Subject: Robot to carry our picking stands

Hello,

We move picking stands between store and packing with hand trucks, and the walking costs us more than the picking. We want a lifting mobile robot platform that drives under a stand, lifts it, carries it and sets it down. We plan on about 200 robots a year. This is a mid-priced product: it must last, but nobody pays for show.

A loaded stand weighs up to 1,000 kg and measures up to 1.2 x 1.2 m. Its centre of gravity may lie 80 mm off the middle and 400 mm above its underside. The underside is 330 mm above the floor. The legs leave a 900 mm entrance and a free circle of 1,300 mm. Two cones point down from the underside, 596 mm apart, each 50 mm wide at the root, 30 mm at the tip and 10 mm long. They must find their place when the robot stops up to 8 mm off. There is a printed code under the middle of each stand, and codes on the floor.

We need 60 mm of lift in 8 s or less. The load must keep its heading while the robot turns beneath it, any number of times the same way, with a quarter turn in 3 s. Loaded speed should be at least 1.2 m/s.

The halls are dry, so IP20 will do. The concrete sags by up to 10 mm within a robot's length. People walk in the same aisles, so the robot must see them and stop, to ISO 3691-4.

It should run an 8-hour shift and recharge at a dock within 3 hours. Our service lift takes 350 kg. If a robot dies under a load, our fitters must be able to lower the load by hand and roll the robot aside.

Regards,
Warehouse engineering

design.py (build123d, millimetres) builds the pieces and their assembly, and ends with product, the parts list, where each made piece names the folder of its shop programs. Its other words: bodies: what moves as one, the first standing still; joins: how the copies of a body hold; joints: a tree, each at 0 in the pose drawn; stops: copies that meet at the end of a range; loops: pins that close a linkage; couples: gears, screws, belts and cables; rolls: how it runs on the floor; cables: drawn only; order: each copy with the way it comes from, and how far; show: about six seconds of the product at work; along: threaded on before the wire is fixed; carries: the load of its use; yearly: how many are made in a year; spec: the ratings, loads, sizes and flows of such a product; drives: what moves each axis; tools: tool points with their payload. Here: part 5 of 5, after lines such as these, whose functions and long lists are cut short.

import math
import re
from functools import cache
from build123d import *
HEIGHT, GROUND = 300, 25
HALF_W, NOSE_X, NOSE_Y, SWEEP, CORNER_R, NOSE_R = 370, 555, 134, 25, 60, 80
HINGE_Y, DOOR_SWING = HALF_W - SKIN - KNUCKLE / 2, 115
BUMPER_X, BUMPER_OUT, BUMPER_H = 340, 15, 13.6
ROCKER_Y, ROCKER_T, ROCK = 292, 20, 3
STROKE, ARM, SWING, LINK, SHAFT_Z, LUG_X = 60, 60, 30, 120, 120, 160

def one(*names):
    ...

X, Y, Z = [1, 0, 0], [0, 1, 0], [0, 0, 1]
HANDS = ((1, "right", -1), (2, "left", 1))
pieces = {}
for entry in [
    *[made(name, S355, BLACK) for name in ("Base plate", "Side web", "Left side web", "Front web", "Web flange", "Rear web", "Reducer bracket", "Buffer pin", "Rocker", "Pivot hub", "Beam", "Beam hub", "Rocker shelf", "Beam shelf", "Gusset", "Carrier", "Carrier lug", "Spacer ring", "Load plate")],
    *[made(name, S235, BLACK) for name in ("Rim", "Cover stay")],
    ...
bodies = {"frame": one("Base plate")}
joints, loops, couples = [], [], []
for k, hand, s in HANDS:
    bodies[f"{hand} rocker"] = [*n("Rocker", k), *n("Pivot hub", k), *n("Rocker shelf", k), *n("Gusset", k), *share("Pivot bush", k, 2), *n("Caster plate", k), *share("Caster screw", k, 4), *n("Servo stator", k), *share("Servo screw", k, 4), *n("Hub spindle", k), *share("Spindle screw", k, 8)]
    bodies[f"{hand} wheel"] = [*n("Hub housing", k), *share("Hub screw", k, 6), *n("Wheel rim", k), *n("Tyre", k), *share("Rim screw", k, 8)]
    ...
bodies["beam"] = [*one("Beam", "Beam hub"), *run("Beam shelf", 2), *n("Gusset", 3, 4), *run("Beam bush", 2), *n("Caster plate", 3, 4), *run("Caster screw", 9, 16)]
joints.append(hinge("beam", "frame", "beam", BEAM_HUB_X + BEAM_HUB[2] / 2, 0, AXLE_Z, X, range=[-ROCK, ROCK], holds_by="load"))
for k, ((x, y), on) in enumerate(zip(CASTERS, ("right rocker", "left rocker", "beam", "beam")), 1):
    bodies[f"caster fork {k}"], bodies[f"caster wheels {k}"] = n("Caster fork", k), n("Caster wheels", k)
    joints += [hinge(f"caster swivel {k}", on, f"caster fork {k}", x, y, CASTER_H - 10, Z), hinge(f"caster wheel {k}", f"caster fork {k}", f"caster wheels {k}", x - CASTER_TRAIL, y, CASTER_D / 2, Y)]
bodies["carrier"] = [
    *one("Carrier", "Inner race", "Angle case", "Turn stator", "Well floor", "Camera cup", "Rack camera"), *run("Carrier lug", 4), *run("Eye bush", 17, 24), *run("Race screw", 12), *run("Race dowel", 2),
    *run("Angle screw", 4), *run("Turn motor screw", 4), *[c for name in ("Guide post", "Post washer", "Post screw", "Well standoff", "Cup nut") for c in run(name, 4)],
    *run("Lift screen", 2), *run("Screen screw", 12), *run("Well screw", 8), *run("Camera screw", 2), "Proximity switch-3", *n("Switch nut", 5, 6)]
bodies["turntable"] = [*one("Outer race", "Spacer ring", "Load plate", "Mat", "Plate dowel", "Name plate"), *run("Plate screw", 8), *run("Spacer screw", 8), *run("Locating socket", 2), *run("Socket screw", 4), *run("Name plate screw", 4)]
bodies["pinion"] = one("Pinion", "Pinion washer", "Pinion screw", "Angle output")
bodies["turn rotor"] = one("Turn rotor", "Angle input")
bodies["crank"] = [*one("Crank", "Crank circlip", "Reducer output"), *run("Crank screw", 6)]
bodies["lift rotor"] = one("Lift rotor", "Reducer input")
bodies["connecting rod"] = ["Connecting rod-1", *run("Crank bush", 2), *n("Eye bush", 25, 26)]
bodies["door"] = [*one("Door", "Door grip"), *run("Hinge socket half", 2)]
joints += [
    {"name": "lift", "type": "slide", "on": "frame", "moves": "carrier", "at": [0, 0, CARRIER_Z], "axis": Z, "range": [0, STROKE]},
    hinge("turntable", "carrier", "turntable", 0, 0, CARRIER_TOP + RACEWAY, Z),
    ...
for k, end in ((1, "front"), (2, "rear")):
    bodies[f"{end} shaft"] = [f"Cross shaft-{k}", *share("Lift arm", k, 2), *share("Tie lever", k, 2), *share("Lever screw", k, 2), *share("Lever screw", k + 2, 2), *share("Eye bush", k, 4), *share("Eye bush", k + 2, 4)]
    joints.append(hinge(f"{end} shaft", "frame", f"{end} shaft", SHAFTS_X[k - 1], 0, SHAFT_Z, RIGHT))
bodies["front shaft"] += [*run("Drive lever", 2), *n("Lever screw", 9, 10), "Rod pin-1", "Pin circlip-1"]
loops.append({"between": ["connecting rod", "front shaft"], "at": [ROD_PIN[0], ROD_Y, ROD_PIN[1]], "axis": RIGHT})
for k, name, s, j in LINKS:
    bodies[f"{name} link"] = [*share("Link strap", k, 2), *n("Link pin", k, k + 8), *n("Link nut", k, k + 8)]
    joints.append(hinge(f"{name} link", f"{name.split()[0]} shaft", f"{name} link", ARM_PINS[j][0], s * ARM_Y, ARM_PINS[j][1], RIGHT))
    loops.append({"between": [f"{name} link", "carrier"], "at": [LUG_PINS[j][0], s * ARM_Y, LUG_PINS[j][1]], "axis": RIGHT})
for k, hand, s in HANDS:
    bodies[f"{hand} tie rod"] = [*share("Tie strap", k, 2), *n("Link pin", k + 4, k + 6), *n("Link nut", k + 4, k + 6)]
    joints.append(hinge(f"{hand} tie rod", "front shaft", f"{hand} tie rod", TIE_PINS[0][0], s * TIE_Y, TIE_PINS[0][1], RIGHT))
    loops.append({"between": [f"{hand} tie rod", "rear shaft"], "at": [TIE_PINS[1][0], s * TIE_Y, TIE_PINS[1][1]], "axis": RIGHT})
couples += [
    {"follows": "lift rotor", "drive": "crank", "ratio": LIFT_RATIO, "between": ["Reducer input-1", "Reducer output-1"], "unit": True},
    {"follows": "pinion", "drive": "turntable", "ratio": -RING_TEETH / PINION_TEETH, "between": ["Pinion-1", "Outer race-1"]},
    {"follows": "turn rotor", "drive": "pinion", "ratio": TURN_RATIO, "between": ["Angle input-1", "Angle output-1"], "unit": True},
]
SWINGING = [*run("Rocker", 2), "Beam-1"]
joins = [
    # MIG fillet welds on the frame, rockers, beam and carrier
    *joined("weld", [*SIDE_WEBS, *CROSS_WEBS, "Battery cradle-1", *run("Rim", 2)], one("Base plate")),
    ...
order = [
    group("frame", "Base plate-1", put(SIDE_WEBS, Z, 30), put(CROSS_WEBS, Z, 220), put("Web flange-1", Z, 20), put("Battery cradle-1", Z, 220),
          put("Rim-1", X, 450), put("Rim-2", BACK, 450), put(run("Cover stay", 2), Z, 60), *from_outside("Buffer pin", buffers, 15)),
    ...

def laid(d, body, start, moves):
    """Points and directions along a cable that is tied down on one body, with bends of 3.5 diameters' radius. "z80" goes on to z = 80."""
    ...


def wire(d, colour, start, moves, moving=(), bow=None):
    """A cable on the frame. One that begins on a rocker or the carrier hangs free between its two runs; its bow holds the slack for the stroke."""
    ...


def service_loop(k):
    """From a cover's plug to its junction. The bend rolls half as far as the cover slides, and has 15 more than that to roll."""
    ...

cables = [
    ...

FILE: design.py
    wire(5, "blue", (8, -116, 67), "x80 x104z43 x184 y-248 z71 x192z91 z119 y-316 x264 z199 x336 z166", laid(5, "carrier", (0, 0, 203), "z180 y-24"), (-68, -92, 156)),  # rack camera
    wire(5, "blue", (504, -20, 62), "z87 y-68 x464 z199 y-264 x440y-288 y-316 x360 z166"),  # radio data
    # Interface board
    wire(4, "grey", (308, 52, 103), "y32 z35 y252 x220 z67 y284 x280 y352 z49.6", laid(4, "carrier", (281, 0, 217), "z199 y24"), (284, 104, 160)),  # turntable home switch
    wire(5, "black", (440, 32, 71), "z155 x428z167 z195 y232 x404y256 y284 z147 x312 z79 x252 x240y280 x184 y320 z54.6"),  # 24 V to the interface board
    wire(4, "grey", (384, 316, 141), "z159 x364y336 x292 x224z91 y352z75 z49.6"),  # CAN from the safety controller
    wire(4, "grey", (504, 24, 62), "z83 x472 z35 y68 x468y76 y140 x492y164 y236 x468y260 y284 x432 z67 y336 x288 z49.6"),  # radio supply
    wire(4, "grey", (148, 320, 56), "z79 y352 x208 z49.6"),  # gyro
    wire(4, "grey", (156, 314.5, 83), "y356 x248 z63 y352z55 z49.6"),  # lift switch, lowered
    wire(4, "grey", (156, 314.5, 159), "y352 z87 x264 z49.6"),  # lift switch, raised
    wire(4, "grey", (160, -292, 93), "z103 y-320z131 x260 y-288 x328 z39 y236 x348y256 x316y288 z71 x280 z49.6"),  # brake release selector, third pole, to the interface board
    # From the harness box
    wire(8, "black", (-88, 280, 191), "x-244 x-292z143 x-324z175 x-396 x-436y240 x-404y208 x-390"),  # tail contacts to the charge relay
    wire(6, "black", (-88, 280, 179), "x-256 z143 x-280z119 x-360 y232 y208z143 x-416 y240z175 x-390"),  # charging socket to the charge relay
    wire(6, "yellow", (32, 280, 195), "x292 x316z171 x352y316 z141"),  # both stop buttons and the reset button, to the safety controller
    wire(5, "grey", (32, 280, 187), "x192 x256z123 y312z91 y288z67 z49.6"),  # start button, mode selector and front lights, to the interface board
    wire(5, "grey", (32, 280, 181), "x184 z139 x208z115 y256z91 y288z59 z49.6"),  # speaker and rear lights, to the interface board
    wire(3, "black", (32, 280, 175), "x64 x72z167 x120 x172z115 z35 x336 y16 x408 z75 x504 z62"),  # antenna to the radio
    # Tied inside the front cover, to its junction
    wire(6, "black", (500, -220, 93), "z123 y-184 x548y-136 y132 z199 x484 y228 x348y364 x164 x132y332 z240.5"),  # charging socket
    wire(5, "yellow", (460, -212, 165), "z151 x480z131 x544y-148 y124 z199 x460 y232 x424z163 y364 x152 z203 x120y332 z240.5"),  # front stop button
    wire(4, "grey", (432, -268, 170), "z151 y-296 x460y-324 z199 x300 z235 y-296z263 y-268 x320y-248 y252 x272y300 x108 z223 y332 z240.5"),  # start button
    wire(4, "yellow", (464, 204, 170), "z151 x428 y244z191 y288 x356y360 x160 x132y332 x96z227 z240.5"),  # reset button
    wire(4, "grey", (440, 256, 168), "z151 y280 x416y304 z183 x364y356 x156 x132y332 x84z231 z240.5"),  # mode selector
    wire(3, "grey", (372, -365, 71), "y-352 x352 x340y-364 z199 x296y-320 z235 x316y-300 y-272z263 x328y-260 y252 x264y316 x156 z227 x132 z240.5"),  # front right light
    wire(3, "grey", (372, 365, 71), "y352 z91 y364z103 x140 z211 y316 x120z231 z240.5"),  # front left light
    # Tied inside the rear cover, to its junction
    wire(8, "black", (-548, 0, 132), "z263 x-348y200 y300 x-288 x-236z211 x-204y332 z240.5"),  # tail contacts
    wire(5, "yellow", (-460, 212, 229), "z207 y272 z263 x-424y308 x-288 x-240z215 x-216y332 x-188 z240.5"),  # rear stop button
    wire(4, "grey", (-244, -360, 128), "z139 y-340z159 y-364z183 x-348 z263 y188 y216z235 y236z255 y296 x-288 x-244z211 x-228 x-192y332 x-176z227 z240.5"),  # speaker
    wire(3, "black", (-98, -353, 251.6), "y-336.4z235 y-324z223 x-124 y-364 x-336 z255 x-348y-352 y188 y216z227 y236z247 y296 x-288 x-248z207 x-212y332 x-188 x-164z231 z240.5"),  # antenna
    wire(3, "grey", (-372, 365, 71), "y352 z95 y364z107 x-252z227 x-204y316 z240.5"),  # rear left light
    wire(3, "grey", (-372, -365, 71), "y-352 z91 y-364z103 z235 x-352z255 y192 y216z231 y228z243 y300 x-284 x-264z223 x-248y316 x-192 z240.5"),  # rear right light
    # From each junction to the harness box
    service_loop(0),
    service_loop(1),
]

product = {
    "name": "Lifting mobile robot platform, 1000 kg",
    "yearly": 200,
    "pieces": pieces,
    "bodies": bodies,
    "joins": joins,
    "joints": joints,
    "loops": loops,
    "couples": couples,
    "stops": [
        *[{"joint": name, "at": end, "between": [SWINGING[k], f"Buffer rubber-{k + 1}"]} for k, name in enumerate(("right rocker", "left rocker", "beam")) for end in (-ROCK, ROCK)],
        {"joint": "door", "at": 0, "between": ["Door-1", "Door catch-1"]},
        {"joint": "door", "at": DOOR_SWING, "between": ["Door-1", "Front skirt-1"]},
    ],
    # Motor torque x ratio x efficiency: wheels 2.39 x 18 x 0.95; turntable 1.27 x 25 x 8 x 0.88; lift 2.39 x 250 x 0.8 = 478 Nm.
    # At mid-stroke the lift takes 37 Nm for each kN, with the friction of its bushes. Current limits keep the peaks within what the gearing bears.
    "drives": [
        *[{"joint": f"{hand} wheel", "by": [f"Servo stator-{k}", f"Servo rotor-{k}"], "rated": 41, "peak": 120, "speed": 955, "brake": True} for k, hand, _ in HANDS],
        {"joint": "lift", "by": one("Lift stator", "Lift rotor"), "rated": 12900, "peak": 19000, "speed": 12, "brake": True},
        {"joint": "turntable", "by": ["Turn stator-1", "Turn rotor-1"], "rated": 220, "peak": 480, "speed": 90, "brake": True},
    ],
    "tools": [{"on": "Load plate-1", "at": [0, 0, HEIGHT], "payload_kg": 1000}],
    "rolls": {"along": X, "wheels": [*[[f"{hand} wheel", f"Tyre-{k}"] for k, hand, _ in HANDS], *[[f"caster wheel {k}", f"Caster wheels-{k}"] for k in range(1, 5)]]},
    "cables": cables,
    "order": order,
    "show": [
        {"move": {"roll": 400}, "seconds": 1.5},
        {"move": {"lift": STROKE}, "light": True, "seconds": 1.5},
        {"move": {"turntable": 180}, "seconds": 2},
        {"move": {"roll": 0}, "seconds": 1.5},
        {"move": {"lift": 0}, "seconds": 1},
    ],
    "carries": [{"on": ["Mat-1"], "newtons": 9810}],
    # Watts are the mean over a shift, from 1,920 Wh
    "spec": {"size": [2 * (NOSE_X + BUMPER_OUT), 2 * (HALF_W + BUMPER_OUT), HEIGHT], "grams": 310000, "volts": 48, "watts": 230, "run_hours": 8, "ip": 20},
}
